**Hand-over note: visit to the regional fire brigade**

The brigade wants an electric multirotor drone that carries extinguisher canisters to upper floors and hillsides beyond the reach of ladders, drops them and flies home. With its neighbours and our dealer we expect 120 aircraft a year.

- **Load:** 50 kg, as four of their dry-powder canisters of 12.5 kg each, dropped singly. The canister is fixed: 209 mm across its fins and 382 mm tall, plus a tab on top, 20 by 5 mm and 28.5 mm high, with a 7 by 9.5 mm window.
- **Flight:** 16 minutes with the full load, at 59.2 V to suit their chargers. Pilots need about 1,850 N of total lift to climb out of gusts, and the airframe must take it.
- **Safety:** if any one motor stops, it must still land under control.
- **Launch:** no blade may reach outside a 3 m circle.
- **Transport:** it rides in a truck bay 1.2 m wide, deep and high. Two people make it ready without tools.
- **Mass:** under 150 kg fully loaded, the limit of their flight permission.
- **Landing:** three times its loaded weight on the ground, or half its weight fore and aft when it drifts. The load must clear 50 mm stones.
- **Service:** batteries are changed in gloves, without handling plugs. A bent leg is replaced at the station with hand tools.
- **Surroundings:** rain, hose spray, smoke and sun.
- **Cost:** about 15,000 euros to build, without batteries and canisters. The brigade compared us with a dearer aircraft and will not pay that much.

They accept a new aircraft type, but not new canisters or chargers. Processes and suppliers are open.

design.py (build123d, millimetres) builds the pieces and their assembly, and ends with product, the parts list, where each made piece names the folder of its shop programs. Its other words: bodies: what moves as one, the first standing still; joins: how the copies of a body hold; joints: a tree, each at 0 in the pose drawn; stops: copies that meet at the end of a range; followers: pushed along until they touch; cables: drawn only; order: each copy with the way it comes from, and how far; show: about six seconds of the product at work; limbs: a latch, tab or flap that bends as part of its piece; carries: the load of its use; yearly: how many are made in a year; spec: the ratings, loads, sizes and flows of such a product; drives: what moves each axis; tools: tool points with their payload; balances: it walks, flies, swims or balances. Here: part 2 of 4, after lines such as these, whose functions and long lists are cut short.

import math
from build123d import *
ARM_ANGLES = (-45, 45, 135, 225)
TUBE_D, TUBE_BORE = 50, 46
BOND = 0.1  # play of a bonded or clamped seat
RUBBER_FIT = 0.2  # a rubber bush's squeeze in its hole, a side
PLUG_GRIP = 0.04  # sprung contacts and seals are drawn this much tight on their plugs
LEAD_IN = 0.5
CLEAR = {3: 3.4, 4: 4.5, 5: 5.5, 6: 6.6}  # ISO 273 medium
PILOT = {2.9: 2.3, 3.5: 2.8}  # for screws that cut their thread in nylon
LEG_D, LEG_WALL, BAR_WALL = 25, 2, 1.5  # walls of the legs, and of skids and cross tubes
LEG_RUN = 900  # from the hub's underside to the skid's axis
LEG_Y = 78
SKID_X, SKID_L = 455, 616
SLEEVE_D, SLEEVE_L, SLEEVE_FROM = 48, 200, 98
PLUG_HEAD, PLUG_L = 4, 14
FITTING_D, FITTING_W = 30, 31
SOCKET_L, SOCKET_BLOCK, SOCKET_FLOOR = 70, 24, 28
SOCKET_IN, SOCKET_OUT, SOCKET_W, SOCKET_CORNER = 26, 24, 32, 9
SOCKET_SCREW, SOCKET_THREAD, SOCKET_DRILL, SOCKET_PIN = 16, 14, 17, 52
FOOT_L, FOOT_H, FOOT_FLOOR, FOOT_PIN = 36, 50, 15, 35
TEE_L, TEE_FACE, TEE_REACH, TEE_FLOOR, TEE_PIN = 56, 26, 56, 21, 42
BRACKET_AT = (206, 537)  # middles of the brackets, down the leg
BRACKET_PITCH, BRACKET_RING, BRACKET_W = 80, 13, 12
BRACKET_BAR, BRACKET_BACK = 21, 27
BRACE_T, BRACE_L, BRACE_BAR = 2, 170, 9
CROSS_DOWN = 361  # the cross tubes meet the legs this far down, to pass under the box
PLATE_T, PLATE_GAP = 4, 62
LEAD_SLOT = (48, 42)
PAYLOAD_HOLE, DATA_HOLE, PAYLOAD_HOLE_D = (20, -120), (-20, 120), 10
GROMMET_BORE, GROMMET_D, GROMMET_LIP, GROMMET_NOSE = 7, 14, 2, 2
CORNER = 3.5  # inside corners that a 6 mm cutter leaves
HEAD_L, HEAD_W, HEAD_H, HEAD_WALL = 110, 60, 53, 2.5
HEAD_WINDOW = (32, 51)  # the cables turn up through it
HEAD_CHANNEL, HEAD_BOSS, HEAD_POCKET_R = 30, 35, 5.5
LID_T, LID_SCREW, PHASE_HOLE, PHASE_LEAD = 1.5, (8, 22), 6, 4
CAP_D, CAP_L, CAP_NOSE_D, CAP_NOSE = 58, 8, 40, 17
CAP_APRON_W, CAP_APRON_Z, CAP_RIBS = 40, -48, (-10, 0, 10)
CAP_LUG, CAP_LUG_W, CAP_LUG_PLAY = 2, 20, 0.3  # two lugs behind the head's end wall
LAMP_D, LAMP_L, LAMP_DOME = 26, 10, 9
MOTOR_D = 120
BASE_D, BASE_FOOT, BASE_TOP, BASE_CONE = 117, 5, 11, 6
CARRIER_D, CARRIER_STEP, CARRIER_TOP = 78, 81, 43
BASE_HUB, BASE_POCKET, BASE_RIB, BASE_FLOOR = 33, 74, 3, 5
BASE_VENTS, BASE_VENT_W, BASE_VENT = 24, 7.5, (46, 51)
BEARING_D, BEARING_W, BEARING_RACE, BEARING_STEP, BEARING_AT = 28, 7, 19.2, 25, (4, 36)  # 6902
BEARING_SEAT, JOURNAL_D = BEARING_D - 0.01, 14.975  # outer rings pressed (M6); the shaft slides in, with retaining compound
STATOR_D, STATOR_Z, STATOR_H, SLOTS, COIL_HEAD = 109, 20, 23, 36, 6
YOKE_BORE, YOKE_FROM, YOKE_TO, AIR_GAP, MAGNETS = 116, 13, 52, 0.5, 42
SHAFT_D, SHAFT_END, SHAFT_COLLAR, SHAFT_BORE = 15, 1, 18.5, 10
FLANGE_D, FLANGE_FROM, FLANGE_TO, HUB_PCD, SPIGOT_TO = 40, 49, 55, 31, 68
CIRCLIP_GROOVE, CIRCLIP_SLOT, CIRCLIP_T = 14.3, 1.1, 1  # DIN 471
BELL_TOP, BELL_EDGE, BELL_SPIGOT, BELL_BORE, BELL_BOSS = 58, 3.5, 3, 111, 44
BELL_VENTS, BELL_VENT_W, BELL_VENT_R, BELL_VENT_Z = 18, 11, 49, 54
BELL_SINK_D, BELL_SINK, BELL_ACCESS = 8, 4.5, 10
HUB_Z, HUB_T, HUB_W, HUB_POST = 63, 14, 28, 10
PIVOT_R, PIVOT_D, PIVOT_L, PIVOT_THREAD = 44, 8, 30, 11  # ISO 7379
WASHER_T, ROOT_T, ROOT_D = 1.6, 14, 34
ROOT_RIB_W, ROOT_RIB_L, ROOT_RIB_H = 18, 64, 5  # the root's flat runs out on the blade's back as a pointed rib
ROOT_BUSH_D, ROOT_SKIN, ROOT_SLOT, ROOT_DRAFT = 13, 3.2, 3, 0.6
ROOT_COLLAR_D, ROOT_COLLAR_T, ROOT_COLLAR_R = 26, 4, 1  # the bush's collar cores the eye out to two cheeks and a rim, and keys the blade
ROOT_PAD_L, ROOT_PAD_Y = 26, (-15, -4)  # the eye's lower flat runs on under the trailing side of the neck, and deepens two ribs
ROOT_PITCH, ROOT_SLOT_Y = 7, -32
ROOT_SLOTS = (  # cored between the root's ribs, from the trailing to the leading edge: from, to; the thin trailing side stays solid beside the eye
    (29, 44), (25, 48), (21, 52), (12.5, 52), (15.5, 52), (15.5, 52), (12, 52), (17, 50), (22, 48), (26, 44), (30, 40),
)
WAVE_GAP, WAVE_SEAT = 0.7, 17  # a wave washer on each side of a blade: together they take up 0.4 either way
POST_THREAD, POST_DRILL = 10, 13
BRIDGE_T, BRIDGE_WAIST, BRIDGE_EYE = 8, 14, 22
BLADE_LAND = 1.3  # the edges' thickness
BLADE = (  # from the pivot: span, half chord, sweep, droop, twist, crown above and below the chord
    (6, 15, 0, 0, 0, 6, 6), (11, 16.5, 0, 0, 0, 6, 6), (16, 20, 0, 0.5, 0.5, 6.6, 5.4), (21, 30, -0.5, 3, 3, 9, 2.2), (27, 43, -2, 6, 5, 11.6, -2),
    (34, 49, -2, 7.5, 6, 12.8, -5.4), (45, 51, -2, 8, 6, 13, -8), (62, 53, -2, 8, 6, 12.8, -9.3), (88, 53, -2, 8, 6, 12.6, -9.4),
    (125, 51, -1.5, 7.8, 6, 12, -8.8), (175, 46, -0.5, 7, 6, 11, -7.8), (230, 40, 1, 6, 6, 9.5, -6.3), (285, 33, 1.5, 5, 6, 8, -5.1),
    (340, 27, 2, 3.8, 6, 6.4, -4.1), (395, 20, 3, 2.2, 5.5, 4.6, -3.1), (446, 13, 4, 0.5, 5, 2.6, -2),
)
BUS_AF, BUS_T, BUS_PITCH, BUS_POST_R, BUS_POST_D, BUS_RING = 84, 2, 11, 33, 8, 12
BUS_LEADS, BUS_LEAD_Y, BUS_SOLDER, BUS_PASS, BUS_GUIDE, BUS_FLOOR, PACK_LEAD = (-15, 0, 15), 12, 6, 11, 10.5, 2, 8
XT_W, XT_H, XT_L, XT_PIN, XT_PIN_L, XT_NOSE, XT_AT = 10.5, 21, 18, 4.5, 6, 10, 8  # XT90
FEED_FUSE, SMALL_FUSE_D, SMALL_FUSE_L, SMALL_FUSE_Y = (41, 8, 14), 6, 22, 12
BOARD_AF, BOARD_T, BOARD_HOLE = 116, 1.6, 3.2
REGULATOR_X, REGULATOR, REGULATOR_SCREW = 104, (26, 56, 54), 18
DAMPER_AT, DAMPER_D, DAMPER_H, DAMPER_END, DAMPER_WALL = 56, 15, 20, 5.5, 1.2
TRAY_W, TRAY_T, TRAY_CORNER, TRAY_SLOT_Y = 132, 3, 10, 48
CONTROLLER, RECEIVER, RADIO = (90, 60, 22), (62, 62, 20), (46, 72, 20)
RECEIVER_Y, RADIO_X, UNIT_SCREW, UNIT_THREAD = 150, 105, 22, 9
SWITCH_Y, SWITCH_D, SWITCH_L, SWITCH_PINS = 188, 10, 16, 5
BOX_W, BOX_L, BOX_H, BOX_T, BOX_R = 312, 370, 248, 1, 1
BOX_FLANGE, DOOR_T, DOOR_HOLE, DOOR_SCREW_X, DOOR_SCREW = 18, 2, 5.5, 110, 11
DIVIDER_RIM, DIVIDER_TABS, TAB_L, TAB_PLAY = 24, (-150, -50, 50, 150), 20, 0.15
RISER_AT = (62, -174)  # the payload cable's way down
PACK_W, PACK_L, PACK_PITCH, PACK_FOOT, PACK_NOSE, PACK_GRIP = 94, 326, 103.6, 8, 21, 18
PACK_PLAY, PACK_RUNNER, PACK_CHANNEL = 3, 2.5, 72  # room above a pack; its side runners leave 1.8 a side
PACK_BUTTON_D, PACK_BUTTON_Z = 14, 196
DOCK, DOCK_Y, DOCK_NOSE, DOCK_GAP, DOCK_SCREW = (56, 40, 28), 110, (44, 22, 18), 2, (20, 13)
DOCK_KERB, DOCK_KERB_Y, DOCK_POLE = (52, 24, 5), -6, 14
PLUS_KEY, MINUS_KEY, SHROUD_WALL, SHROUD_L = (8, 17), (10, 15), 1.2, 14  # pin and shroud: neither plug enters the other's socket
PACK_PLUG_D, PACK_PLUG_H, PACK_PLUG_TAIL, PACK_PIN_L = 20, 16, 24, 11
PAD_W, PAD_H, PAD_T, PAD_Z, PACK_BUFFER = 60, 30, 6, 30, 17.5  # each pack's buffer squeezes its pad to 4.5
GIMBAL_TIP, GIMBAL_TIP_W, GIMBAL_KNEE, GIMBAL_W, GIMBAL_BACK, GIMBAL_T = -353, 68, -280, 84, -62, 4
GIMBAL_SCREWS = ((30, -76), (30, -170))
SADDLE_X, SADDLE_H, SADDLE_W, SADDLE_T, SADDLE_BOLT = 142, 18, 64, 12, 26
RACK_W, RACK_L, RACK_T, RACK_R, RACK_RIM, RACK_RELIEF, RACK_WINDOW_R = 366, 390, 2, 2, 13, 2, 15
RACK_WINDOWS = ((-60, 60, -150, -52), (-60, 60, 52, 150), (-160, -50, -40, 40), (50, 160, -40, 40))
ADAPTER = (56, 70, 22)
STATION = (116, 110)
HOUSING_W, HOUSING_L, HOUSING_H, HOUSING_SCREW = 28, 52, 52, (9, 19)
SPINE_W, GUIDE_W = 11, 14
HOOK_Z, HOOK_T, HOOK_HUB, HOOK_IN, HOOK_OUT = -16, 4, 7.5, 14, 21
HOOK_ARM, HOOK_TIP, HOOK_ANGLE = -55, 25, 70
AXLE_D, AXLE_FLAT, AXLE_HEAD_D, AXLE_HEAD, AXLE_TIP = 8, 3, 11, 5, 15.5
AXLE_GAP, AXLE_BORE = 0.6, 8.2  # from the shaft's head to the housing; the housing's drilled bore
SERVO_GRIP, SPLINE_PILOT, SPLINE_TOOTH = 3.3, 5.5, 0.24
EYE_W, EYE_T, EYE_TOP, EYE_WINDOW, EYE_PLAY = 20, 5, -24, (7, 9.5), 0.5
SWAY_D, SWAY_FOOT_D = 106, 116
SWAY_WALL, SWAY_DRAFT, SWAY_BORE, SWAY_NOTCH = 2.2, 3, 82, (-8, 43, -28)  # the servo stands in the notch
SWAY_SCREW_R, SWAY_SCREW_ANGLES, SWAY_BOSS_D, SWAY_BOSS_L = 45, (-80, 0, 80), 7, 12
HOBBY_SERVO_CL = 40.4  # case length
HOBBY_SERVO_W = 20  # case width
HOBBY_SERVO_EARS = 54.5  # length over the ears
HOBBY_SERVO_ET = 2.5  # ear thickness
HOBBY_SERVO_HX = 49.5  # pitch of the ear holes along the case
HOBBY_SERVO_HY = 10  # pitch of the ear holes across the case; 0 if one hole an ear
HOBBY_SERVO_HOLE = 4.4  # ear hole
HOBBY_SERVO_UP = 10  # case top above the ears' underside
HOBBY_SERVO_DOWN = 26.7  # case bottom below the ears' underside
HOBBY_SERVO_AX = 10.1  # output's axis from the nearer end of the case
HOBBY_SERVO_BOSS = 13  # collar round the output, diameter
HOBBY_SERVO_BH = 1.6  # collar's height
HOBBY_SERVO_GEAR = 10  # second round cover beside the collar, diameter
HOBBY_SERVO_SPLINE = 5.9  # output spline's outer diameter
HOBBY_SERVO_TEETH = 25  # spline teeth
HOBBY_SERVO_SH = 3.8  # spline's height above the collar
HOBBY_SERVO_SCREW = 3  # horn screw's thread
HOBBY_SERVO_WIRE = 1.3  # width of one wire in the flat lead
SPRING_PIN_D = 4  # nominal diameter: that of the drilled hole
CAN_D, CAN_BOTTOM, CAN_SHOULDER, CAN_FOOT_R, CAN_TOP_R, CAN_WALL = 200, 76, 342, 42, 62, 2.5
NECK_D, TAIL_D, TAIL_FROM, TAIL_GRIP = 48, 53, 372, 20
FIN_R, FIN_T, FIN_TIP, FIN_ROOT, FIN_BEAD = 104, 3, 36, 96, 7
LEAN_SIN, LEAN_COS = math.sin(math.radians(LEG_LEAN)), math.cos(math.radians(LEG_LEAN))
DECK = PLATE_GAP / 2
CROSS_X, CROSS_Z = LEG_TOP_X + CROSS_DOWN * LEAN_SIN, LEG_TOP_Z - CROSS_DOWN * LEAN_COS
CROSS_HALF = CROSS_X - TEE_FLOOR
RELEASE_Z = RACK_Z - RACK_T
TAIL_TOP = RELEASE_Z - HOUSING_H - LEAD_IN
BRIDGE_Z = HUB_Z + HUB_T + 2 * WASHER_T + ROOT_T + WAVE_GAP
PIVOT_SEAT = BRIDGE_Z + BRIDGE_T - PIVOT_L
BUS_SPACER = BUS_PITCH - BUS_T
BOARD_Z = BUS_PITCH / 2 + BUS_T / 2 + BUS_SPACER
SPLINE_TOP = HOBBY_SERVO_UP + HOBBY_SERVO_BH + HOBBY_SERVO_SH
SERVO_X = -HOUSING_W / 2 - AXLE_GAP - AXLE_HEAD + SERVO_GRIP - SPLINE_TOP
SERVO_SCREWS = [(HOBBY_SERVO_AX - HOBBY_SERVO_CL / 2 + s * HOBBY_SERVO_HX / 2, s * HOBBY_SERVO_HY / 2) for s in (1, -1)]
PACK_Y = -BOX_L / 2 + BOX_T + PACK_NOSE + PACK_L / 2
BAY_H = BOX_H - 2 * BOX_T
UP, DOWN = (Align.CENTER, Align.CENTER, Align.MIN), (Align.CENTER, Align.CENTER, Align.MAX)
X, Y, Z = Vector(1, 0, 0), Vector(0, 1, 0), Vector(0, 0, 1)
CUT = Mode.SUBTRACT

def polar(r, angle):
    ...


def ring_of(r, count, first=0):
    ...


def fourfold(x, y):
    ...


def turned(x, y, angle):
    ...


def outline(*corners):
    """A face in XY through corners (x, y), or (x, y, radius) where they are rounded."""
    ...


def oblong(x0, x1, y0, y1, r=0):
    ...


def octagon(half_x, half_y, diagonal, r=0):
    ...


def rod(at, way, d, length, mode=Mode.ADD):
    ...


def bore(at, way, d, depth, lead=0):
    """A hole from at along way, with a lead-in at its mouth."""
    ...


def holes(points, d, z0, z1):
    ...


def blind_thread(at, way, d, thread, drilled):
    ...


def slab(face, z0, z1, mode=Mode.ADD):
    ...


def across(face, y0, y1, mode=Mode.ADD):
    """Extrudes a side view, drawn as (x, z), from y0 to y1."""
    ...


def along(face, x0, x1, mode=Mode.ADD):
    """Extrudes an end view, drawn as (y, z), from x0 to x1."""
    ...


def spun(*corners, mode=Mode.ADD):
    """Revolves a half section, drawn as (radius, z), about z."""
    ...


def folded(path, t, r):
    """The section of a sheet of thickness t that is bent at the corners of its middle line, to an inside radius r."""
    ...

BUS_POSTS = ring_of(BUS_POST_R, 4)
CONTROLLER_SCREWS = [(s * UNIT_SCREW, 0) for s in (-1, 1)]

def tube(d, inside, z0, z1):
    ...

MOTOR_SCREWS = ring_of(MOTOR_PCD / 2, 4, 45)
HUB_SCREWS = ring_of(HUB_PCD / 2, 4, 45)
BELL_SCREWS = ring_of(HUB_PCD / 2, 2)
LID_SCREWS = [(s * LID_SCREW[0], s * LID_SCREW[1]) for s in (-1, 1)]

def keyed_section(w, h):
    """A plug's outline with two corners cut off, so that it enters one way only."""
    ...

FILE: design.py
def make_lamp_cap():
    seat, neck = CAP_NOSE - LAMP_L, HEAD_L / 2 - HEAD_WINDOW[1] + CAP_LUG_PLAY + CAP_LUG
    with BuildPart() as cap:
        spun((TUBE_BORE / 2 - 1, -neck), (TUBE_D / 2, -neck), (TUBE_D / 2, 0), (CAP_D / 2, 0), (CAP_D / 2, CAP_L, 3), (CAP_NOSE_D / 2 + 1, CAP_L + 2),
             (CAP_NOSE_D / 2, CAP_NOSE, 2), (0, CAP_NOSE), (0, seat - 3), (TUBE_BORE / 2 - 1, seat - 3))
        across(outline((TUBE_BORE / 2, 0), (-CAP_APRON_Z, 0), (-CAP_APRON_Z, 2), (TUBE_BORE / 2, 4)), -CAP_APRON_W / 2, CAP_APRON_W / 2)
        for s in (-1, 1):
            slab(oblong(*sorted((s * (TUBE_BORE / 2 - 1), s * (TUBE_D / 2 + CAP_LUG))), -CAP_LUG_W / 2, CAP_LUG_W / 2), -neck, CAP_LUG - neck)
        for y in CAP_RIBS:
            across(outline((CAP_NOSE_D / 2 - 4, seat - 2), (-CAP_APRON_Z - 2, 1), (-CAP_APRON_Z - 2, 4), (CAP_NOSE_D / 2 - 4, CAP_NOSE - 1)), y - 1.5, y + 1.5)
        bore((0, 0, CAP_NOSE), -Z, LAMP_D + 2 * BOND, LAMP_L, LEAD_IN)
        bore((0, 0, CAP_NOSE), -Z, 8, CAP_NOSE)
    return cap.part


def make_navigation_lamp():
    with BuildPart() as lamp:
        spun((0, 0), (LAMP_D / 2, 0), (LAMP_D / 2, LAMP_L + LAMP_DOME, LAMP_DOME - 1), (0, LAMP_L + LAMP_DOME))
    return lamp.part


# ---------------------------------------------------------------- motors


def make_motor_base():
    r, seat = BASE_D / 2, BEARING_SEAT / 2
    low, high = BEARING_AT[0] + BEARING_W, BEARING_AT[1]
    with BuildPart() as base:
        spun((seat + LEAD_IN, 0), (CARRIER_D / 2, 0), (CARRIER_D / 2, BASE_FOOT), (r - BASE_CONE, BASE_FOOT), (r, BASE_TOP - 1.5), (r, BASE_TOP), (CARRIER_STEP / 2, BASE_TOP),
             (CARRIER_STEP / 2, STATOR_Z), (CARRIER_D / 2 - 0.02, STATOR_Z), (CARRIER_D / 2 - 0.02, CARRIER_TOP - LEAD_IN), (CARRIER_D / 2 - 0.02 - LEAD_IN, CARRIER_TOP),
             (seat + LEAD_IN, CARRIER_TOP), (seat, CARRIER_TOP - LEAD_IN), (seat, high), (BEARING_STEP / 2, high), (BEARING_STEP / 2, low), (seat, low), (seat, LEAD_IN))
        with BuildSketch(Plane.XY.offset(BASE_FLOOR)) as pockets:
            Circle(BASE_POCKET / 2)
            Circle(BASE_HUB / 2, mode=CUT)
            Rectangle(BASE_POCKET, BASE_RIB, mode=CUT)
            Rectangle(BASE_RIB, BASE_POCKET, mode=CUT)
            fillet(pockets.vertices(), HEAD_POCKET_R)
        extrude(amount=CARRIER_TOP, mode=CUT)
        with BuildSketch():
            with PolarLocations(sum(BASE_VENT) / 2, BASE_VENTS):  # the phase leads come up through three of these
                SlotCenterToCenter(BASE_VENT[1] - BASE_VENT[0], BASE_VENT_W)
        extrude(amount=BASE_TOP, mode=CUT)
        holes(MOTOR_SCREWS, CLEAR[5], 0, BASE_FLOOR)
        holes(LID_SCREWS, 4, 0, BASE_FLOOR)
    return base.part


def make_stator():
    with BuildPart() as stator:
        with BuildSketch(Plane.XY.offset(STATOR_Z)):
            Circle(STATOR_D / 2)
            Circle(CARRIER_D / 2, mode=CUT)
            with PolarLocations(STATOR_D / 2, SLOTS):
                Rectangle(5, 2, mode=CUT)
        extrude(amount=STATOR_H)
        inner, outer = CARRIER_STEP / 2 + 1, STATOR_D / 2 - 3
        spun((inner, STATOR_Z - COIL_HEAD, 2), (outer, STATOR_Z - COIL_HEAD, 2), (outer, STATOR_Z + STATOR_H + COIL_HEAD, 2), (inner, STATOR_Z + STATOR_H + COIL_HEAD, 2))
    return stator.part


def make_magnet_ring():
    with BuildPart() as ring:
        with BuildSketch(Plane.XY.offset(STATOR_Z)):  # magnets
            Circle(YOKE_BORE / 2 + 1)
            RegularPolygon(STATOR_D / 2 + AIR_GAP, MAGNETS, major_radius=False, mode=CUT)
        extrude(amount=STATOR_H)
        spun((YOKE_BORE / 2, YOKE_FROM), (MOTOR_D / 2 - 1, YOKE_FROM), (MOTOR_D / 2, YOKE_FROM + 1), (MOTOR_D / 2, YOKE_TO), (YOKE_BORE / 2, YOKE_TO))
    return ring.part


def make_motor_shaft():
    r, spigot, groove, top = JOURNAL_D / 2, SHAFT_D / 2 - 0.02, BEARING_AT[0], BEARING_AT[1] + BEARING_W
    with BuildPart() as shaft:
        spun((SHAFT_BORE / 2, SHAFT_END), (r - LEAD_IN, SHAFT_END), (r, SHAFT_END + LEAD_IN), (r, groove - CIRCLIP_SLOT), (CIRCLIP_GROOVE / 2, groove - CIRCLIP_SLOT), (CIRCLIP_GROOVE / 2, groove),
             (r, groove), (r, top), (SHAFT_COLLAR / 2, top), (SHAFT_COLLAR / 2, FLANGE_FROM, 1), (FLANGE_D / 2, FLANGE_FROM), (FLANGE_D / 2, FLANGE_TO), (spigot, FLANGE_TO),
             (spigot, SPIGOT_TO - LEAD_IN), (spigot - LEAD_IN, SPIGOT_TO), (SHAFT_BORE / 2, SPIGOT_TO))
        holes(HUB_SCREWS, 5, FLANGE_FROM, FLANGE_TO)
        holes(BELL_SCREWS, 4, FLANGE_FROM, FLANGE_TO)
    return shaft.part


def make_bell_cap():
    """With its magnet ring and shaft it is balanced to G2.5, by putty in the corner of the recess and inside the ring's skirt."""
    r, low, seat = MOTOR_D / 2, YOKE_TO - BELL_SPIGOT, YOKE_BORE / 2 - 0.02
    with BuildPart() as cap:
        spun((SHAFT_D / 2 + LEAD_IN, FLANGE_TO), (BELL_BORE / 2, FLANGE_TO, 0.8), (BELL_BORE / 2, low), (seat - LEAD_IN, low), (seat, low + LEAD_IN), (seat, YOKE_TO), (r, YOKE_TO), (r, BELL_TOP - BELL_EDGE),
             (r - BELL_EDGE, BELL_TOP), (BELL_BOSS / 2, BELL_TOP, 1), (BELL_BOSS / 2, HUB_Z), (SHAFT_D / 2, HUB_Z), (SHAFT_D / 2, FLANGE_TO + LEAD_IN))
        with BuildSketch(Plane.XY.offset(BELL_VENT_Z)):
            with PolarLocations(BELL_VENT_R + 10, BELL_VENTS):
                SlotOverall(20, BELL_VENT_W)
        extrude(amount=BELL_TOP - BELL_VENT_Z, mode=CUT)
        holes(HUB_SCREWS, CLEAR[5], FLANGE_TO, HUB_Z)
        holes(BELL_SCREWS, CLEAR[4], FLANGE_TO, HUB_Z)
        holes(BELL_SCREWS, BELL_SINK_D, HUB_Z - BELL_SINK, HUB_Z)
        holes(MOTOR_SCREWS, BELL_ACCESS, FLANGE_TO, BELL_TOP)  # the motor's screws and their key pass through these
    return cap.part


# ---------------------------------------------------------------- propellers

PIVOTS = [(0, -PIVOT_R), (0, PIVOT_R)]


def make_propeller_hub():
    top = HUB_Z + HUB_T
    with BuildPart() as hub:
        with BuildSketch(Plane.XY.offset(HUB_Z)) as plan:
            SlotCenterToCenter(2 * PIVOT_R, HUB_W, rotation=90)
            Circle(BELL_BOSS / 2)
            fillet([v for v in plan.vertices() if abs(v.Y) < BELL_BOSS / 2], 8)
        extrude(amount=HUB_T)
        rod((0, 0, top), Z, HUB_POST, BRIDGE_Z - top)
        bore((0, 0, HUB_Z), Z, SHAFT_D, SPIGOT_TO + 0.5 - HUB_Z, LEAD_IN)
        blind_thread((0, 0, BRIDGE_Z), -Z, 4, POST_THREAD, POST_DRILL)
        holes(HUB_SCREWS, CLEAR[5], HUB_Z, top)
        holes(PIVOTS, 6, HUB_Z, top)
        holes(PIVOTS, PIVOT_D + BOND, PIVOT_SEAT, top)
        holes(PIVOTS, WAVE_SEAT, top - WAVE_GAP, top)
    return hub.part


def make_hub_bridge():
    with BuildPart() as bridge:
        with BuildSketch() as plan:
            Rectangle(BRIDGE_WAIST, 2 * PIVOT_R)
            with Locations(*PIVOTS):
                Circle(BRIDGE_EYE / 2)
            fillet([v for v in plan.vertices() if abs(v.Y) < PIVOT_R], 10)
        extrude(amount=BRIDGE_T)
        holes(PIVOTS, PIVOT_D + BOND, 0, BRIDGE_T)
        holes([(0, 0)], CLEAR[4], 0, BRIDGE_T)
    return bridge.part


def blade_curves(span, half, sweep, droop, twist, above, below, hand):
    """Poles of an aerofoil's upper and lower curve. With hand = 1 the edge at +y leads: the rotor turns anticlockwise from above."""
    rise = math.tan(math.radians(twist))
    poles = ((half, 0), (0.7 * half, 1.4), (-0.2 * half, 1.25), (-half, 0))
    return [[Vector(span, hand * (y + sweep), y * rise - droop + side * (BLADE_LAND / 2 + crown * lift)) for y, lift in poles] for side, crown in ((1, above), (-1, below))]


def blade_section(row, hand):
    upper, lower = blade_curves(*row, hand)
    return Wire([Edge.make_bezier(*upper), Edge.make_line(upper[-1], lower[-1]), Edge.make_bezier(*lower[::-1]), Edge.make_line(lower[0], upper[0])])


def aerofoil(hand):
    return Solid.make_loft([blade_section(row, hand) for row in BLADE])


def root_cores(hand):
    """The mould's blades that core the root from below, up to its skin."""
    with BuildPart() as cores:
        for k, ends in enumerate(ROOT_SLOTS):
            slot = Pos(0, hand * (ROOT_SLOT_Y + k * ROOT_PITCH), -ROOT_T) * oblong(*ends, -ROOT_SLOT / 2, ROOT_SLOT / 2, ROOT_SLOT / 2)
            extrude(slot, amount=1.5 * ROOT_T, dir=Z, taper=ROOT_DRAFT)
        add(Pos(0, 0, -ROOT_SKIN) * aerofoil(hand), mode=Mode.INTERSECT)
    return cores.part


def blade(hand):
    """Blades are paired by their moment about the pivot, and the lighter one is trimmed to within 20 g mm by putty in its root's slots."""
    r, lean = ROOT_D / 2, ROOT_T / 2 * math.tan(math.radians(1.5))
    with BuildPart() as made:
        add(aerofoil(hand))
        spun((0, -ROOT_T / 2), (r - lean, -ROOT_T / 2), (r, 0), (r - lean, ROOT_T / 2), (0, ROOT_T / 2))
        extrude(Pos(0, 0, ROOT_T / 2 - ROOT_RIB_H) * outline((0, -ROOT_RIB_W / 2), (ROOT_RIB_L, 0, 2), (0, ROOT_RIB_W / 2)), amount=ROOT_RIB_H, dir=Z, taper=5)
        extrude(-oblong(0, ROOT_PAD_L, *(hand * y for y in ROOT_PAD_Y), 1), amount=ROOT_T / 2, dir=-Z, taper=5)
        add(root_cores(hand), mode=CUT)
        holes([(0, 0)], ROOT_BUSH_D, -ROOT_T, ROOT_T)
        add(make_root_bush(), mode=CUT)
    return made.part


def make_root_bush():
    half = [((PIVOT_D + BOND) / 2, ROOT_T / 2), (ROOT_BUSH_D / 2, ROOT_T / 2), *[(d / 2, ROOT_COLLAR_T / 2, ROOT_COLLAR_R) for d in (ROOT_BUSH_D, ROOT_COLLAR_D)]]
    with BuildPart() as bush:
        spun(*half, *[(r, -z, *corner) for r, z, *corner in half[::-1]])
    return bush.part


def make_anticlockwise_blade():
    return blade(1)


def make_clockwise_blade():
    return blade(-1)


# ---------------------------------------------------------------- landing gear

BRACKET_SCREWS = [-at + s * BRACKET_PITCH / 2 for at in BRACKET_AT for s in (-1, 1)]
LEG_PINS = (-SOCKET_PIN, -CROSS_DOWN, FOOT_PIN - LEG_RUN, *BRACKET_SCREWS[::2])  # all lie on the leg's neutral axis
LEG_FIT = LEG_D + BOND


def pin_hole(x, z):
    bore((x, -LEG_D, z), Y, SPRING_PIN_D, 2 * LEG_D)


def make_leg():
    with BuildPart() as leg:
        add(tube(LEG_D, LEG_D - 2 * LEG_WALL, FOOT_FLOOR - LEG_RUN, -SOCKET_FLOOR))
        for z in LEG_PINS:
            pin_hole(0, z)
    return leg.part


def make_skid():
    with BuildPart() as skid:
        add(tube(LEG_D, LEG_D - 2 * BAR_WALL, -SKID_L / 2, SKID_L / 2))
        for z in (-LEG_Y, LEG_Y):
            bore((-LEG_D, 0, z), X, SPRING_PIN_D, 2 * LEG_D)
    return skid.part


def make_cross_tube():
    with BuildPart() as cross:
        add(tube(LEG_D, LEG_D - 2 * BAR_WALL, -CROSS_HALF, CROSS_HALF))
        for s in (-1, 1):
            pin_hole(0, s * (CROSS_X - TEE_PIN))
    return cross.part


def make_skid_sleeve():
    return tube(SLEEVE_D, LEG_D, 0, SLEEVE_L)


def make_skid_plug():
    r = LEG_D / 2 - BAR_WALL
    with BuildPart() as plug:
        spun((0, PLUG_HEAD), (LEG_D / 2, PLUG_HEAD, 2), (LEG_D / 2, 0), (r - BOND, 0), (r - BOND, 1 - PLUG_L), (r - 1, -PLUG_L), (r - 3, -PLUG_L), (r - 3, 0), (0, 0))
    return plug.part


def make_leg_socket():
    level = Plane(origin=(0, 0, 0), x_dir=(LEAN_COS, 0, -LEAN_SIN), z_dir=(LEAN_SIN, 0, LEAN_COS))
    with BuildPart() as socket:
        slab(oblong(-SOCKET_IN, SOCKET_OUT, -SOCKET_W / 2, SOCKET_W / 2, SOCKET_CORNER), -SOCKET_BLOCK, SOCKET_BLOCK)
        split(bisect_by=level, keep=Keep.BOTTOM)
        rod((0, 0, -SOCKET_BLOCK), -Z, FITTING_D, SOCKET_L - SOCKET_BLOCK)
        bore((0, 0, -SOCKET_L), Z, LEG_FIT, SOCKET_L - SOCKET_FLOOR, LEAD_IN)
        for s in (-1, 1):
            blind_thread(level.x_dir * s * SOCKET_SCREW, -level.z_dir, 6, SOCKET_THREAD, SOCKET_DRILL)
        pin_hole(0, -SOCKET_PIN)
    return socket.part


def make_foot_tee():
    r = FITTING_W / 2
    with BuildPart() as tee:
        across(outline((-r, -r, r), (r, -r, r), (r, r), (-r, r)), -FOOT_L / 2, FOOT_L / 2)
        rod((0, 0, r), Z, FITTING_D, FOOT_H - r)
        bore((0, FOOT_L / 2, 0), -Y, LEG_FIT, FOOT_L, LEAD_IN)
        bore((0, 0, FOOT_H), -Z, LEG_FIT, FOOT_H - FOOT_FLOOR, LEAD_IN)
        pin_hole(0, FOOT_PIN)
        bore((-LEG_D, 0, 0), X, SPRING_PIN_D, 2 * LEG_D)
    return tee.part


def make_cross_tee():
    r, inboard = FITTING_W / 2, Vector(-LEAN_COS, 0, LEAN_SIN)
    with BuildPart() as tee:
        slab(outline((-TEE_REACH, -r), (r, -r, r), (r, r, r), (-TEE_REACH, r)), -TEE_L / 2, TEE_L / 2)
        split(bisect_by=Plane(origin=inboard * TEE_FACE, z_dir=inboard), keep=Keep.BOTTOM)
        rod(inboard * TEE_FACE, inboard, FITTING_D, TEE_REACH - TEE_FACE)
        bore((0, 0, TEE_L / 2), -Z, LEG_FIT, TEE_L, LEAD_IN)
        bore(inboard * TEE_REACH, -inboard, LEG_FIT, TEE_REACH - TEE_FLOOR, LEAD_IN)
        pin_hole(0, 0)
        pin_hole(inboard.X * TEE_PIN, inboard.Z * TEE_PIN)
    return tee.part


def bracket_section():
    """A ring on a stem, seen along the leg."""
    with BuildSketch() as section:
        Circle(FITTING_D / 2)
        add(oblong(-BRACKET_BACK, 0, -BRACKET_W / 2, BRACKET_W / 2))
        fillet([v for v in section.vertices() if -FITTING_D / 2 < v.X < 0], CORNER)
        Circle(LEG_FIT / 2, mode=CUT)
    return section.sketch.face()


def make_leg_bracket():
    half = BRACKET_PITCH / 2
    with BuildPart() as bracket:
        slab(bracket_section(), -half - BRACKET_RING / 2, half + BRACKET_RING / 2)
        across(oblong(-BRACKET_BAR, 2 * LEG_D, BRACKET_RING / 2 - half, half - BRACKET_RING / 2, HEAD_POCKET_R), -LEG_D, LEG_D, CUT)
        for s in (-1, 1):
            bore((0, 0, s * half), -X, 4, BRACKET_BACK)
        pin_hole(0, -half)
    return bracket.part


def make_leg_brace():
    a, b = BRACE_L / 2, (BRACKET_PITCH + BRACKET_RING) / 2
    x, y = LEG_Y - BRACKET_W / 2 - 1, b - BRACE_BAR - 2
    dx, dy = (BRACE_BAR / 2 * math.hypot(x, y) / v for v in (y, x))
    with BuildPart() as brace:
        slab(oblong(-a, a, -b, b, 4), 0, BRACE_T)
        for s in (-1, 1):
            slab(outline((s * dx, 0, 3), (s * x, dy - y, 3), (s * x, y - dy, 3)), 0, BRACE_T, CUT)
            slab(outline((0, s * dy, 3), (x - dx, s * y, 3), (dx - x, s * y, 3)), 0, BRACE_T, CUT)
        holes(fourfold(LEG_Y, BRACKET_PITCH / 2), CLEAR[4], 0, BRACE_T)
    return brace.part


# ---------------------------------------------------------------- battery box and rack

SADDLE_BOLTS = [p for s in (-1, 1) for p in fourfold(SADDLE_X, LEG_Y + s * SADDLE_BOLT)]
GIMBAL_BOLTS = [(s * x, y) for x, y in GIMBAL_SCREWS for s in (-1, 1)]
DOOR_BOLTS = [(s * DOOR_SCREW_X, z) for z in (BOX_T - DOOR_SCREW, BOX_H - BOX_T + DOOR_SCREW) for s in (-1, 1)]
HOUSING_SCREWS = fourfold(*HOUSING_SCREW)
SWAY_SCREWS = [polar(SWAY_SCREW_R, a) for a in SWAY_SCREW_ANGLES]
CLINCH_HOLE = {4: 5.4, 5: 6.4}
BOX_RELIEF = 5
HOOD_W = BOX_W - 2 * BOX_T
PACK_X = (-PACK_PITCH, 0, PACK_PITCH)
DOCK_SCREWS = [(s * DOCK_SCREW[0], DOCK_SCREW[1]) for s in (-1, 1)]
DOCK_BOLTS = [(x + u, DOCK_Y + v) for x in PACK_X for u, v in DOCK_SCREWS]


def tab_slots():
    """In floor and roof. The dividers' tabs stand in them, and are welded from outside."""
    a, b = BOX_T / 2 + TAB_PLAY, TAB_L / 2 + TAB_PLAY
    return [Pos(s * PACK_PITCH / 2, y) * oblong(-a, a, -b, b) for s in (-1, 1) for y in DIVIDER_TABS]


def dock_kerb(play=0):
    a, b = DOCK_KERB[0] / 2 + play, DOCK_KERB[1] / 2 + play
    return oblong(-a, a, DOCK_KERB_Y - b, DOCK_KERB_Y + b, 6 + play)


def dock_holes():
    return [Pos(x, DOCK_Y) * dock_kerb(0.3) for x in PACK_X]


def dock_nose(tight=0):
    return keyed_section(DOCK_NOSE[0] - tight, DOCK_NOSE[2] - tight)


def make_box_tub():
    a, b, t = BOX_W / 2, BOX_L / 2, BOX_T
    end = b - t - BOX_R
    with BuildPart() as tub:
        across(folded([(t / 2 - a, BOX_H), (t / 2 - a, t / 2), (a - t / 2, t / 2), (a - t / 2, BOX_H)], t, BOX_R), -b, end)
        along(folded([(end, t / 2), (b - t / 2, t / 2), (b - t / 2, t - BOX_FLANGE)], t, BOX_R), BOX_RELIEF - a, a - BOX_RELIEF)
        holes(SADDLE_BOLTS, CLINCH_HOLE[5], 0, t)
        for slot in tab_slots():
            slab(slot, 0, t, CUT)
        holes([RISER_AT], PAYLOAD_HOLE_D, 0, t)
        for x, z in DOOR_BOLTS[:2]:
            bore((x, b, z), -Y, CLINCH_HOLE[4], t)
    return tub.part


def make_box_hood():
    b, t = BOX_L / 2, BOX_T
    with BuildPart() as hood:
        along(folded([(t / 2 - b, t), (t / 2 - b, BOX_H - t / 2), (b - t / 2, BOX_H - t / 2), (b - t / 2, BOX_H - t + BOX_FLANGE)], t, BOX_R), -HOOD_W / 2, HOOD_W / 2)
        for opening in tab_slots() + dock_holes():
            slab(opening, BOX_H - t, BOX_H, CUT)
        holes(DOCK_BOLTS, CLEAR[4], BOX_H - t, BOX_H)
        for s in (-1, 1):  # clears the tub's bends
            across(outline((s * HOOD_W / 2, t), (s * (HOOD_W / 2 - BOX_R), t), (s * HOOD_W / 2, t + BOX_R)), -b, t - b, CUT)
        holes(GIMBAL_BOLTS, CLINCH_HOLE[4], BOX_H - t, BOX_H)
        holes([RISER_AT], PAYLOAD_HOLE_D, BOX_H - t, BOX_H)
        for x, z in DOOR_BOLTS[2:]:
            bore((x, b, z), -Y, CLINCH_HOLE[4], t)
    return hood.part


def make_box_divider():
    """A web between two packs, which hangs the floor from the hood. Drawn as (y, z)."""
    front, back, low, high, e = BOX_T - BOX_L / 2, BOX_L / 2 - BOX_T - BOX_R, BOX_T, BOX_H - BOX_T, DIVIDER_RIM
    with BuildPart() as divider:
        slab(outline((front, low), (back, low), (back, high), (front + 2, high), (front, high - 2)), 0, BOX_T)
        for y in DIVIDER_TABS:
            slab(oblong(y - TAB_L / 2, y + TAB_L / 2, 0, BOX_H), 0, BOX_T)
        for s in (-1, 1):
            slab(outline((s * e, high - e, 6), (s * (back - e), high - e, 6), (s * (back - e), low + 2 * e, 6)), 0, BOX_T, CUT)
        slab(outline((0, high - 2 * e, 6), (e - back, low + e, 6), (back - e, low + e, 6)), 0, BOX_T, CUT)
    return divider.part


def make_box_door():
    with BuildPart() as door:
        slab(oblong(-BOX_W / 2, BOX_W / 2, BOX_T - BOX_FLANGE, BOX_H - BOX_T + BOX_FLANGE, 4), 0, DOOR_T)
        holes(DOOR_BOLTS, DOOR_HOLE, 0, DOOR_T)
        holes([(x, BOX_T + PACK_BUTTON_Z) for x in PACK_X], PACK_BUTTON_D + 6, 0, DOOR_T)
    return door.part


def make_door_pad():
    with BuildPart() as pad:
        slab(oblong(-PAD_W / 2, PAD_W / 2, -PAD_H / 2, PAD_H / 2), 0, PAD_T)
    return pad.part


def make_gimbal_plate():
    side = [(GIMBAL_TIP_W / 2, GIMBAL_TIP, 6), (GIMBAL_W / 2, GIMBAL_KNEE, 20), (GIMBAL_W / 2, GIMBAL_BACK, 6)]
    with BuildPart() as plate:
        slab(outline(*side, *[(-x, y, r) for x, y, r in side[::-1]]), 0, GIMBAL_T)
        holes(GIMBAL_BOLTS, CLEAR[4], 0, GIMBAL_T)
    return plate.part

def make_battery_pack():
    """Slides onto its dock. Its contacts lie deep in the socket, and are dead until its button switches it on."""
    a, b, h, socket = PACK_W / 2, PACK_L / 2, BAY_H - PACK_PLAY, DOCK_Y - PACK_Y + DOCK[1] / 2 + DOCK_GAP
    side = a + PACK_RUNNER
    with BuildPart() as pack:
        across(oblong(-a, a, PACK_FOOT, h, 4), -b, b)
        for s in (-1, 1):
            slab(oblong(s * a / 2 - 5, s * a / 2 + 5, -b, b), 0, PACK_FOOT)
        for z in (PACK_FOOT + 5, h - 15):  # tapered runners, level with the dividers' rims
            slab(outline((-a, -b), (a, -b), (side, 30 - b), (side, b), (-side, b), (-side, 30 - b)), z, z + 10)
        across(oblong(-PACK_CHANNEL / 2, PACK_CHANNEL / 2, BAY_H - DOCK[2] - PACK_PLAY, BAY_H), -b, socket, CUT)
        across(Pos(0, BAY_H - DOCK[2] + DOCK_NOSE[2] / 2) * dock_nose(PLUG_GRIP), socket, socket + DOCK_NOSE[1], CUT)
        across(oblong(-a / 2, a / 2, h / 4, 3 * h / 4, 6), -b - PACK_NOSE, -b)
        across(Pos(0, PAD_Z - BOX_T) * oblong(-PAD_W / 2 - 4, PAD_W / 2 + 4, -PAD_H / 2 - 4, PAD_H / 2 + 4, 4), b, b + PACK_BUFFER)
        along(outline((b, h / 4), (b + PACK_GRIP, h / 4, 8), (b + PACK_GRIP, 3 * h / 4, 8), (b, 3 * h / 4), (b, 3 * h / 4 - 10),
                      (b + PACK_GRIP - 5, 3 * h / 4 - 10), (b + PACK_GRIP - 5, h / 4 + 10), (b, h / 4 + 10)), -12, 12)
        rod((0, b, PACK_BUTTON_Z), Y, PACK_BUTTON_D, PACK_GRIP + 2)
    return pack.part


def make_pack_dock():
    """Hangs under the roof, on a gasket round its kerb. The shrouded nose holds both poles and the data pins, which float 2 mm."""
    a, b, top = DOCK[0] / 2, DOCK[1] / 2, DOCK_KERB[2]
    with BuildPart() as dock:
        slab(oblong(-a, a, -b, b, 3), -DOCK[2], 0)
        slab(dock_kerb(), 0, top)
        across(Pos(0, DOCK_NOSE[2] / 2 - DOCK[2]) * dock_nose(), b, b + DOCK_NOSE[1])
        chamfer(dock.faces().sort_by(Axis.Y)[-1].edges(), 3)
        for x, (pin, shroud) in ((DOCK_POLE, PLUS_KEY), (-DOCK_POLE, MINUS_KEY)):
            add(Pos(x, DOCK_KERB_Y) * tube(shroud - PLUG_GRIP, shroud - 2 * SHROUD_WALL, top - SHROUD_L - 1, top), mode=CUT)
            holes([(x, DOCK_KERB_Y)], pin - PLUG_GRIP, top - PACK_PIN_L - 1, top)
        holes(DOCK_SCREWS, 4, -UNIT_THREAD, 0)
    return dock.part


def pack_plug(pin, shroud):
    """An angled plug whose shroud stands beyond its pin. It is pulled only to take the box off."""
    with BuildPart() as plug:
        spun((0, -PACK_PIN_L), (pin / 2, -PACK_PIN_L, 1), (pin / 2, 0), (PACK_PLUG_D / 2, 0), (PACK_PLUG_D / 2, PACK_PLUG_H, 2), (0, PACK_PLUG_H))
        add(tube(shroud, shroud - 2 * SHROUD_WALL, -SHROUD_L, 0))
        rod((0, 0, PACK_PLUG_H / 2), -Y, PACK_PLUG_H - 4, PACK_PLUG_TAIL)
    return plug.part


def make_plus_plug():
    return pack_plug(*PLUS_KEY)


def make_minus_plug():
    return pack_plug(*MINUS_KEY)


def station_points(points):
    """Points of a release's own plan, at all four stations; the left ones are turned about."""
    return [(x + math.copysign(1, x) * u, y + math.copysign(1, x) * v) for x, y in fourfold(*STATION) for u, v in points]


RACK_HOLES = [(SADDLE_BOLTS, CLEAR[5]), (station_points(HOUSING_SCREWS + SWAY_SCREWS), 3.9), ([(0, -UNIT_SCREW), (0, UNIT_SCREW)], CLEAR[4]), ([RISER_AT], PAYLOAD_HOLE_D)]


def make_rack():
    a, b, t = RACK_W / 2, RACK_L / 2, RACK_T
    gap = t + RACK_R + RACK_RELIEF
    with BuildPart() as rack:
        across(folded([(t / 2 - a, -RACK_RIM), (t / 2 - a, -t / 2), (a - t / 2, -t / 2), (a - t / 2, -RACK_RIM)], t, RACK_R), gap - b, b - gap)
        along(folded([(t / 2 - b, -RACK_RIM), (t / 2 - b, -t / 2), (b - t / 2, -t / 2), (b - t / 2, -RACK_RIM)], t, RACK_R), gap - a, a - gap)
        for window in RACK_WINDOWS:
            slab(oblong(*window, RACK_WINDOW_R), -t, 0, CUT)
        for points, d in RACK_HOLES:
            holes(points, d, -t, 0)
    return rack.part


# ---------------------------------------------------------------- releases and canisters


def make_release_housing():
    a, b, ears = HOUSING_W / 2, HOUSING_L / 2, SERVO_X + HOBBY_SERVO_ET
    with BuildPart() as housing:
        along(outline((-b, 0), (-b, HOOK_Z - HOOK_OUT - 3, 6), (-12, -HOUSING_H, 3), (GUIDE_W / 2, -HOUSING_H), (b - 8, HOOK_Z - HOOK_OUT, 6), (b - 8, 0)), -SPINE_W / 2, SPINE_W / 2)
        slab(oblong(-a, a, -GUIDE_W / 2, GUIDE_W / 2, 2), -HOUSING_H, 0)
        slab(oblong(-a, a, -b, b, 3), -3, 0)
        for x, y in HOUSING_SCREWS:
            rod((x, y, 0), -Z, 9, 16)
        along(oblong(SERVO_SCREWS[1][0] - 4, SERVO_SCREWS[0][0] + 4, HOOK_Z - HOBBY_SERVO_W / 2, 0), -a, 3 - a)
        for y, _ in SERVO_SCREWS:
            along(oblong(y - 4, y + 4, HOOK_Z - HOBBY_SERVO_W / 2, HOOK_Z + HOBBY_SERVO_W / 2, 2), ears, -a)
        along(oblong(-HOOK_OUT - 2, HOOK_OUT / 2 + 2, HOOK_Z - HOOK_OUT - 1, 0), -HOOK_T / 2 - 0.3, HOOK_T / 2 + 0.3, CUT)
        slab(oblong(-EYE_W / 2 - EYE_PLAY, EYE_W / 2 + EYE_PLAY, -EYE_T / 2 - EYE_PLAY, EYE_T / 2 + EYE_PLAY), -HOUSING_H, EYE_TOP + 1, CUT)
        across(outline((-EYE_W / 2 - 1.5, -HOUSING_H), (EYE_W / 2 + 1.5, -HOUSING_H), (EYE_W / 2, 1.5 - HOUSING_H), (-EYE_W / 2, 1.5 - HOUSING_H)), -EYE_T / 2 - 1, EYE_T / 2 + 1, CUT)
        bore((-a, 0, HOOK_Z), X, AXLE_BORE, HOUSING_W, LEAD_IN)
        holes(HOUSING_SCREWS, PILOT[3.5], -14, 0)
        for y, z in SERVO_SCREWS:
            bore((ears, y, HOOK_Z + z), X, PILOT[3.5], 13)
    return housing.part


def sway_cone(wall):
    """The sway brace's outside as a solid, or with wall the room inside it."""
    r, lean = SWAY_D / 2 - wall, math.tan(math.radians(SWAY_DRAFT))
    return Solid.make_cone(r + HOUSING_H * lean, r + wall * lean, HOUSING_H - wall, Plane((0, 0, -HOUSING_H)))


def sway_bosses():
    top = SWAY_BOSS_D / 2 + (SWAY_BOSS_L - SWAY_WALL) * math.tan(math.radians(1))
    return [Solid.make_cone(SWAY_BOSS_D / 2, top, SWAY_BOSS_L - SWAY_WALL, Plane((x, y, -SWAY_BOSS_L))) for x, y in SWAY_SCREWS]


def make_sway_brace():
    """The canister's fins meet its foot after half a degree of swing, well before the tab binds in its slot. At 0.3 g sideways it bears 160 N, and the hook 280 N."""
    x, y, z = SWAY_NOTCH
    with BuildPart() as brace:
        add(sway_cone(0))
        rod((0, 0, -HOUSING_H), Z, SWAY_FOOT_D, SWAY_WALL)
        add(sway_cone(SWAY_WALL), mode=CUT)
        holes([(0, 0)], SWAY_BORE, -SWAY_WALL, 0)
        add(sway_bosses())
        holes(SWAY_SCREWS, PILOT[3.5], -SWAY_BOSS_L, 0)
        along(outline((-y, z, 3), (y, z, 3), (y + 1, 1), (-y - 1, 1)), -SWAY_D, x, CUT)
    return brace.part


def make_release_hook():
    """Drawn flat: its y is up, and the finger is an arc about the shaft."""
    middle, finger = (HOOK_IN + HOOK_OUT) / 2, HOOK_OUT - HOOK_IN
    with BuildPart() as hook:
        with BuildSketch() as flat:
            Circle(HOOK_HUB)
            SlotArc(Edge.make_circle(middle, start_angle=HOOK_ARM - 90, end_angle=HOOK_TIP - 90), finger)
            with Locations(polar(middle / 2, HOOK_ARM - 90)):
                Rectangle(middle, finger, rotation=HOOK_ARM - 90)
            fillet([v for v in flat.vertices() if abs(math.hypot(v.X, v.Y) - HOOK_IN) < 0.01 and v.X < 0], 1.5)  # the finger's root
        extrude(amount=HOOK_T / 2, both=True)
        with BuildSketch():
            Circle(AXLE_D / 2 + 0.05)
            with Locations((0, AXLE_FLAT + 0.05)):
                Rectangle(AXLE_D, AXLE_D, align=(Align.CENTER, Align.MIN), mode=CUT)
        extrude(amount=HOOK_T, both=True, mode=CUT)
    return hook.part


def spline_section():
    """Slides on the servo's 25-tooth output."""
    root, tip, half = HOBBY_SERVO_SPLINE / 2 + 0.05, SPLINE_PILOT / 2 - 0.05, SPLINE_TOOTH / 2
    tooth = ((root, -half), (tip, -half), (tip, half), (root, half))
    return outline(*[turned(x, y, 360 * k / HOBBY_SERVO_TEETH) for k in range(HOBBY_SERVO_TEETH) for x, y in tooth])


def make_hook_shaft():
    r, a = AXLE_D / 2 - 0.02, AXLE_TIP
    head = -HOUSING_W / 2 - AXLE_GAP
    with BuildPart() as shaft:
        spun((0, head - AXLE_HEAD), (AXLE_HEAD_D / 2, head - AXLE_HEAD), (AXLE_HEAD_D / 2, head), (r, head), (r, a - LEAD_IN), (r - LEAD_IN, a), (0, a))
        bore((0, 0, head - AXLE_HEAD), Z, SPLINE_PILOT, SERVO_GRIP + 1.2)
        slab(spline_section(), head - AXLE_HEAD, head - AXLE_HEAD + SERVO_GRIP, CUT)
        holes([(0, 0)], CLEAR[3], head - AXLE_HEAD, a)
        slab(oblong(-r, r, AXLE_FLAT, r), -HOOK_T / 2 - 0.5, a, CUT)
    return shaft.part


def make_hobby_servo_case():
    mid = HOBBY_SERVO_AX - HOBBY_SERVO_CL / 2
    with BuildPart() as case:
        with Locations((mid, 0, (HOBBY_SERVO_UP - HOBBY_SERVO_DOWN) / 2)):
            Box(HOBBY_SERVO_CL, HOBBY_SERVO_W, HOBBY_SERVO_UP + HOBBY_SERVO_DOWN)
        fillet(case.edges().filter_by(Axis.Z), HOBBY_SERVO_W * 0.05)
        for z in (HOBBY_SERVO_UP - 0.28 * (HOBBY_SERVO_UP + HOBBY_SERVO_DOWN) * 0.5, 0.25 * HOBBY_SERVO_UP - 0.75 * HOBBY_SERVO_DOWN):  # seams between lid, middle and floor
            with BuildSketch(Plane.XY.offset(z)):
                with Locations((mid, 0)):
                    Rectangle(HOBBY_SERVO_CL + 1, HOBBY_SERVO_W + 1)
                    Rectangle(HOBBY_SERVO_CL - 0.5, HOBBY_SERVO_W - 0.5, mode=Mode.SUBTRACT)
            extrude(amount=0.25, mode=Mode.SUBTRACT)
        with BuildSketch():
            with Locations((mid, 0)):
                RectangleRounded(HOBBY_SERVO_EARS, HOBBY_SERVO_W, HOBBY_SERVO_W * 0.08)
                with Locations(*[(x, y) for x in (-HOBBY_SERVO_HX / 2, HOBBY_SERVO_HX / 2) for y in (-HOBBY_SERVO_HY / 2, HOBBY_SERVO_HY / 2)]):
                    Circle(HOBBY_SERVO_HOLE / 2, mode=Mode.SUBTRACT)
        extrude(amount=HOBBY_SERVO_ET)
        with Locations((0, 0, HOBBY_SERVO_UP + HOBBY_SERVO_BH / 2)):
            Cylinder(HOBBY_SERVO_BOSS / 2, HOBBY_SERVO_BH)
        with Locations((-HOBBY_SERVO_BOSS / 2 - HOBBY_SERVO_GEAR * 0.15, 0, HOBBY_SERVO_UP + HOBBY_SERVO_BH / 2)):
            Cylinder(HOBBY_SERVO_GEAR / 2, HOBBY_SERVO_BH)
        with Locations((0, 0, HOBBY_SERVO_UP + HOBBY_SERVO_BH)):
            Hole(HOBBY_SERVO_SPLINE / 2 + 0.2, 2)
        with Locations((HOBBY_SERVO_AX, 0, 4 - HOBBY_SERVO_DOWN)):
            Box(3, 3 * HOBBY_SERVO_WIRE + 0.6, HOBBY_SERVO_WIRE + 0.6, mode=Mode.SUBTRACT)  # where the lead comes out
    return case.part


def make_hobby_servo_output():
    low, top = HOBBY_SERVO_UP + HOBBY_SERVO_BH - 2, SPLINE_TOP
    with BuildPart() as output:
        with Locations((0, 0, (low + top) / 2)):
            Cylinder(HOBBY_SERVO_SPLINE / 2, top - low)
        with Locations((0, 0, top - HOBBY_SERVO_SH / 2 + 0.2)):
            with PolarLocations(HOBBY_SERVO_SPLINE / 2, HOBBY_SERVO_TEETH):
                Box(0.1 * HOBBY_SERVO_SPLINE, 1.3 * HOBBY_SERVO_SPLINE / HOBBY_SERVO_TEETH, HOBBY_SERVO_SH - 0.4, mode=Mode.SUBTRACT)  # between the teeth
        with Locations((0, 0, top)):
            Hole(HOBBY_SERVO_SCREW / 2, HOBBY_SERVO_SH + 1)
    return output.part


def make_canister():
    r, n, w, top = CAN_D / 2, NECK_D / 2, CAN_WALL, TAIL_FROM + TAIL_GRIP
    with BuildPart() as can:
        spun((0, CAN_BOTTOM), (r, CAN_BOTTOM, CAN_FOOT_R), (r, CAN_SHOULDER - 6, CAN_TOP_R), (n, CAN_SHOULDER, 8), (n, top), (n - w, top),
             (n - w, CAN_SHOULDER - w, 8 + w), (r - w, CAN_SHOULDER - 6 - w, CAN_TOP_R - w), (r - w, CAN_BOTTOM + w, CAN_FOOT_R - w), (0, CAN_BOTTOM + w))
    return can.part


def make_canister_tail():
    r, top = TAIL_D / 2, TAIL_TOP
    rest = RELEASE_Z + HOOK_Z - math.sqrt(HOOK_IN**2 - (EYE_T / 2) ** 2)
    fin = outline((r - 1, top), (FIN_R, top, 3), (FIN_R, top - FIN_TIP, 3), (r + 1, top - FIN_ROOT), (r - 1, TAIL_FROM))
    with BuildPart() as tail:
        spun((NECK_D / 2, TAIL_FROM), (r, TAIL_FROM), (r, top), (0, top), (0, top - 4), (NECK_D / 2 - 1, top - 4), (NECK_D / 2 - 1, TAIL_FROM + TAIL_GRIP), (NECK_D / 2, TAIL_FROM + TAIL_GRIP))
        add([Rot(0, 0, a) * Pos(0, -FIN_T / 2, 0) * Solid.extrude(Plane.XZ * fin, Y * FIN_T) for a in (0, 90, 180, 270)])
        for x, y in ring_of(FIN_R - FIN_BEAD / 2 + 0.5, 4):
            rod((x, y, top), -Z, FIN_BEAD, FIN_TIP)
        across(outline((-EYE_W / 2, top), (EYE_W / 2, top), (EYE_W / 2, RELEASE_Z + EYE_TOP, 4), (-EYE_W / 2, RELEASE_Z + EYE_TOP, 4)), -EYE_T / 2, EYE_T / 2)
        across(oblong(-EYE_WINDOW[0] / 2, EYE_WINDOW[0] / 2, rest - EYE_WINDOW[1], rest), -EYE_T, EYE_T, CUT)
    return tail.part


# ---------------------------------------------------------------- electrics

PACK_LEADS = [(x, s * BUS_LEAD_Y) for x in BUS_LEADS for s in (-1, 1)]


def make_bus_stand():
    with BuildPart() as stand:
        with BuildSketch(Plane.XY.offset(-DECK)):
            Circle(BUS_POST_R + 2)
            Circle(BUS_POST_R - 1, mode=CUT)
            with Locations(*BUS_POSTS):
                Circle(BUS_RING / 2)
        extrude(amount=DECK - BUS_PITCH / 2 - BUS_T / 2)
        rod((0, 0, -DECK), Z, 2 * BUS_POST_R, BUS_FLOOR)
        a, b = (side / 2 - 0.3 for side in LEAD_SLOT)
        slab(oblong(-a, a, -b, b, 6), -DECK - PLATE_T, -DECK)  # shuts the plate's slot, and keeps the pack leads off its edge
        holes(PACK_LEADS, BUS_GUIDE, -DECK - PLATE_T, BUS_FLOOR - DECK)
        for x, y in BUS_POSTS:
            rod((x, y, -DECK), Z, BUS_POST_D, BOARD_Z + DECK)
        holes(BUS_POSTS, PILOT[2.9], -DECK, 13 - DECK)
        holes(BUS_POSTS, PILOT[2.9], BOARD_Z - 13, BOARD_Z)
    return stand.part


def make_bus_spacer():
    return tube(BUS_RING, BUS_POST_D + 0.3, 0, BUS_SPACER)


def make_bus_plate():
    edge = BUS_AF / 2
    with BuildPart() as plate:
        slab(octagon(edge, edge, edge, 2), 0, BUS_T)
        for angle in ARM_ANGLES:
            for y in (-XT_AT, XT_AT):
                slab(Rot(0, 0, angle) * oblong(edge - XT_PIN_L, edge + 1, y - XT_PIN / 2 - BOND / 2, y + XT_PIN / 2 + BOND / 2), 0, BUS_T, CUT)
        holes(BUS_POSTS, BUS_POST_D + 0.3, 0, BUS_T)
        holes([(x, BUS_LEAD_Y) for x in BUS_LEADS], BUS_SOLDER, 0, BUS_T)
        holes([(x, -BUS_LEAD_Y) for x in BUS_LEADS], BUS_PASS, 0, BUS_T)
    return plate.part


def xt_section(shrink):
    """An XT90's keyed outline, as (y, z)."""
    a, b = XT_W / 2 - shrink, XT_H / 2 - shrink
    return outline((-a, 2.5 - b), (2.5 - a, -b), (a - 2.5, -b), (a, 2.5 - b), (a, b), (-a, b))


def make_power_socket():
    with BuildPart() as socket:
        along(xt_section(0), 0, XT_L)
        along(xt_section(1 + PLUG_GRIP / 2), XT_L - XT_NOSE, XT_L, CUT)
        for s in (-1, 1):
            rod((0, 0, s * BUS_PITCH / 2), -X, XT_PIN, XT_PIN_L - 0.5)
    return socket.part


def make_power_plug():
    with BuildPart() as plug:
        along(xt_section(0), XT_L, 2 * XT_L)
        along(xt_section(1), XT_L - XT_NOSE + 0.5, XT_L)
    return plug.part


def make_feed_fuse():
    length, w, h = FEED_FUSE
    with BuildPart() as fuse:
        along(oblong(-w / 2, w / 2, -h / 2, h / 2, 2), 0, length)
    return fuse.part


def make_regulator_fuse():
    with BuildPart() as fuse:
        rod((0, 0, 0), X, SMALL_FUSE_D, SMALL_FUSE_L)
    return fuse.part


def make_hub_board():
    with BuildPart() as board:
        slab(octagon(*[BOARD_AF / 2] * 3), 0, BOARD_T)
        holes(BUS_POSTS, BOARD_HOLE, 0, BOARD_T)
    return board.part


def make_avionics_tray():
    a = TRAY_W / 2
    with BuildPart() as tray:
        slab(oblong(-a, a, -a, a, TRAY_CORNER), 0, TRAY_T)
        slab(oblong(-22, 22, TRAY_SLOT_Y - 8, TRAY_SLOT_Y + 8, 6), 0, TRAY_T, CUT)
        holes(fourfold(DAMPER_AT, DAMPER_AT) + CONTROLLER_SCREWS, CLEAR[4], 0, TRAY_T)
    return tray.part


def cased_unit(size, screws, corner=3, ribs=0):
    """A bought unit in its case, with two tapped holes in its underside."""
    a, b, h = size[0] / 2, size[1] / 2, size[2]
    with BuildPart() as unit:
        slab(oblong(-a, a, -b, b, corner), 0, h)
        chamfer(unit.edges().group_by(Axis.Z)[-1], 1.5)
        for k in range(ribs):
            x = (k - (ribs - 1) / 2) * 1.6 * a / ribs
            slab(oblong(x - 1.2, x + 1.2, -b, b), h - 3, h, CUT)
        holes(screws, 4, 0, UNIT_THREAD)
    return unit.part


REGULATOR_SCREWS = [(0, -REGULATOR_SCREW), (0, REGULATOR_SCREW)]
ADAPTER_SCREWS = [(0, -UNIT_SCREW), (0, UNIT_SCREW)]


def make_flight_controller():
    return cased_unit(CONTROLLER, CONTROLLER_SCREWS, ribs=9)


def make_satellite_receiver():
    return cased_unit(RECEIVER, CONTROLLER_SCREWS, corner=RECEIVER[0] / 2)


def make_radio():
    return cased_unit(RADIO, ADAPTER_SCREWS, ribs=5)


def make_regulator():
    return cased_unit(REGULATOR, REGULATOR_SCREWS, ribs=3)


def make_payload_adapter():
    return cased_unit(ADAPTER, ADAPTER_SCREWS)


def make_damper():
    """A hollow barrel between two nuts. Four carry the tray at about 18 Hz, under half the rotors' hovering speed."""
    r, neck, low, high = DAMPER_D / 2, DAMPER_D / 2 - 2.5, DAMPER_END, DAMPER_H - DAMPER_END
    with BuildPart() as damper:
        spun((0, 0), (neck, 0), (neck, low), (r + 1, DAMPER_H / 2, 3), (neck, high), (neck, DAMPER_H), (0, DAMPER_H))
        spun((0, low), (neck - DAMPER_WALL, low), (r + 1 - DAMPER_WALL, DAMPER_H / 2, 2), (neck - DAMPER_WALL, high), (0, high), mode=CUT)
        holes([(0, 0)], 4, 0, DAMPER_H)
    return damper.part


def push_in_grommet(hole, inside, panel):
    r, barb = hole / 2 + RUBBER_FIT, panel + GROMMET_NOSE
    with BuildPart() as grommet:
        spun((inside / 2, -barb), (r - 0.5, -barb), (r + 0.3, -panel - 0.2), (r, -panel - 0.2), (r, 0), (GROMMET_D / 2, 0), (GROMMET_D / 2, GROMMET_LIP, 0.8), (inside / 2, GROMMET_LIP))
    return grommet.part


def make_grommet():
    return push_in_grommet(PAYLOAD_HOLE_D, GROMMET_BORE, PLATE_T)


def make_lead_grommet():
    """Grips a pack's lead, so that a pull on its plug does not reach the solder."""
    return push_in_grommet(BUS_GUIDE, PACK_LEAD, PLATE_T + BUS_FLOOR)


def make_lead_bush():
    r, body = PHASE_HOLE / 2 + RUBBER_FIT, BASE_VENT_W / 2 - 0.25
    with BuildPart() as bush:
        spun((PHASE_LEAD / 2, -LID_T), (r, -LID_T), (r, 0), (body, 0), (body, BASE_TOP + 1, 0.5), (PHASE_LEAD / 2, BASE_TOP + 1))
    return bush.part


def make_arming_button():
    r = SWITCH_D / 2
    with BuildPart() as switch:
        spun((0, -SWITCH_L), (r, -SWITCH_L), (r, 0), (r + 2, 0), (r + 2, 1), (r, 2), (r - 1, 2), (r - 1, 3.5, 0.5), (0, 3.5))
        with Locations((-2, 0, -SWITCH_L), (2, 0, -SWITCH_L)):
            Box(0.5, 2.8, SWITCH_PINS, align=DOWN)
    return switch.part


# ---------------------------------------------------------------- standard parts

CAP_HEAD = {3: (5.5, 3, 2.5), 4: (7, 4, 3), 5: (8.5, 5, 4), 6: (10, 6, 5)}  # ISO 4762: head, height, key
BUTTON_HEAD = {3: (5.7, 1.65, 2), 4: (7.6, 2.2, 2.5)}  # ISO 7380
CAPTIVE_WASHER = {5: 1, 6: 1.6}  # ISO 10644


def hexagon_socket(top, key, depth):
    slab(outline(*ring_of(key / math.sqrt(3), 6)), top - depth, top, CUT)


def cap_screw(d, length):
    head, high, key = CAP_HEAD[d]
    with BuildPart() as screw:
        spun((0, -length), (0.38 * d, -length), (d / 2, 0.12 * d - length), (d / 2, 0), (head / 2, 0), (head / 2, 0.9 * high), (0.45 * head, high), (0, high))
        hexagon_socket(high, key, 0.55 * high)
    return screw.part


def washer_screw(d, length):
    """A cap screw with a captive washer, whose underside is the origin."""
    thick = CAPTIVE_WASHER[d]
    with BuildPart() as screw:
        add(Pos(0, 0, thick) * cap_screw(d, length))
        rod((0, 0, 0), Z, 2 * d, thick)
    return screw.part
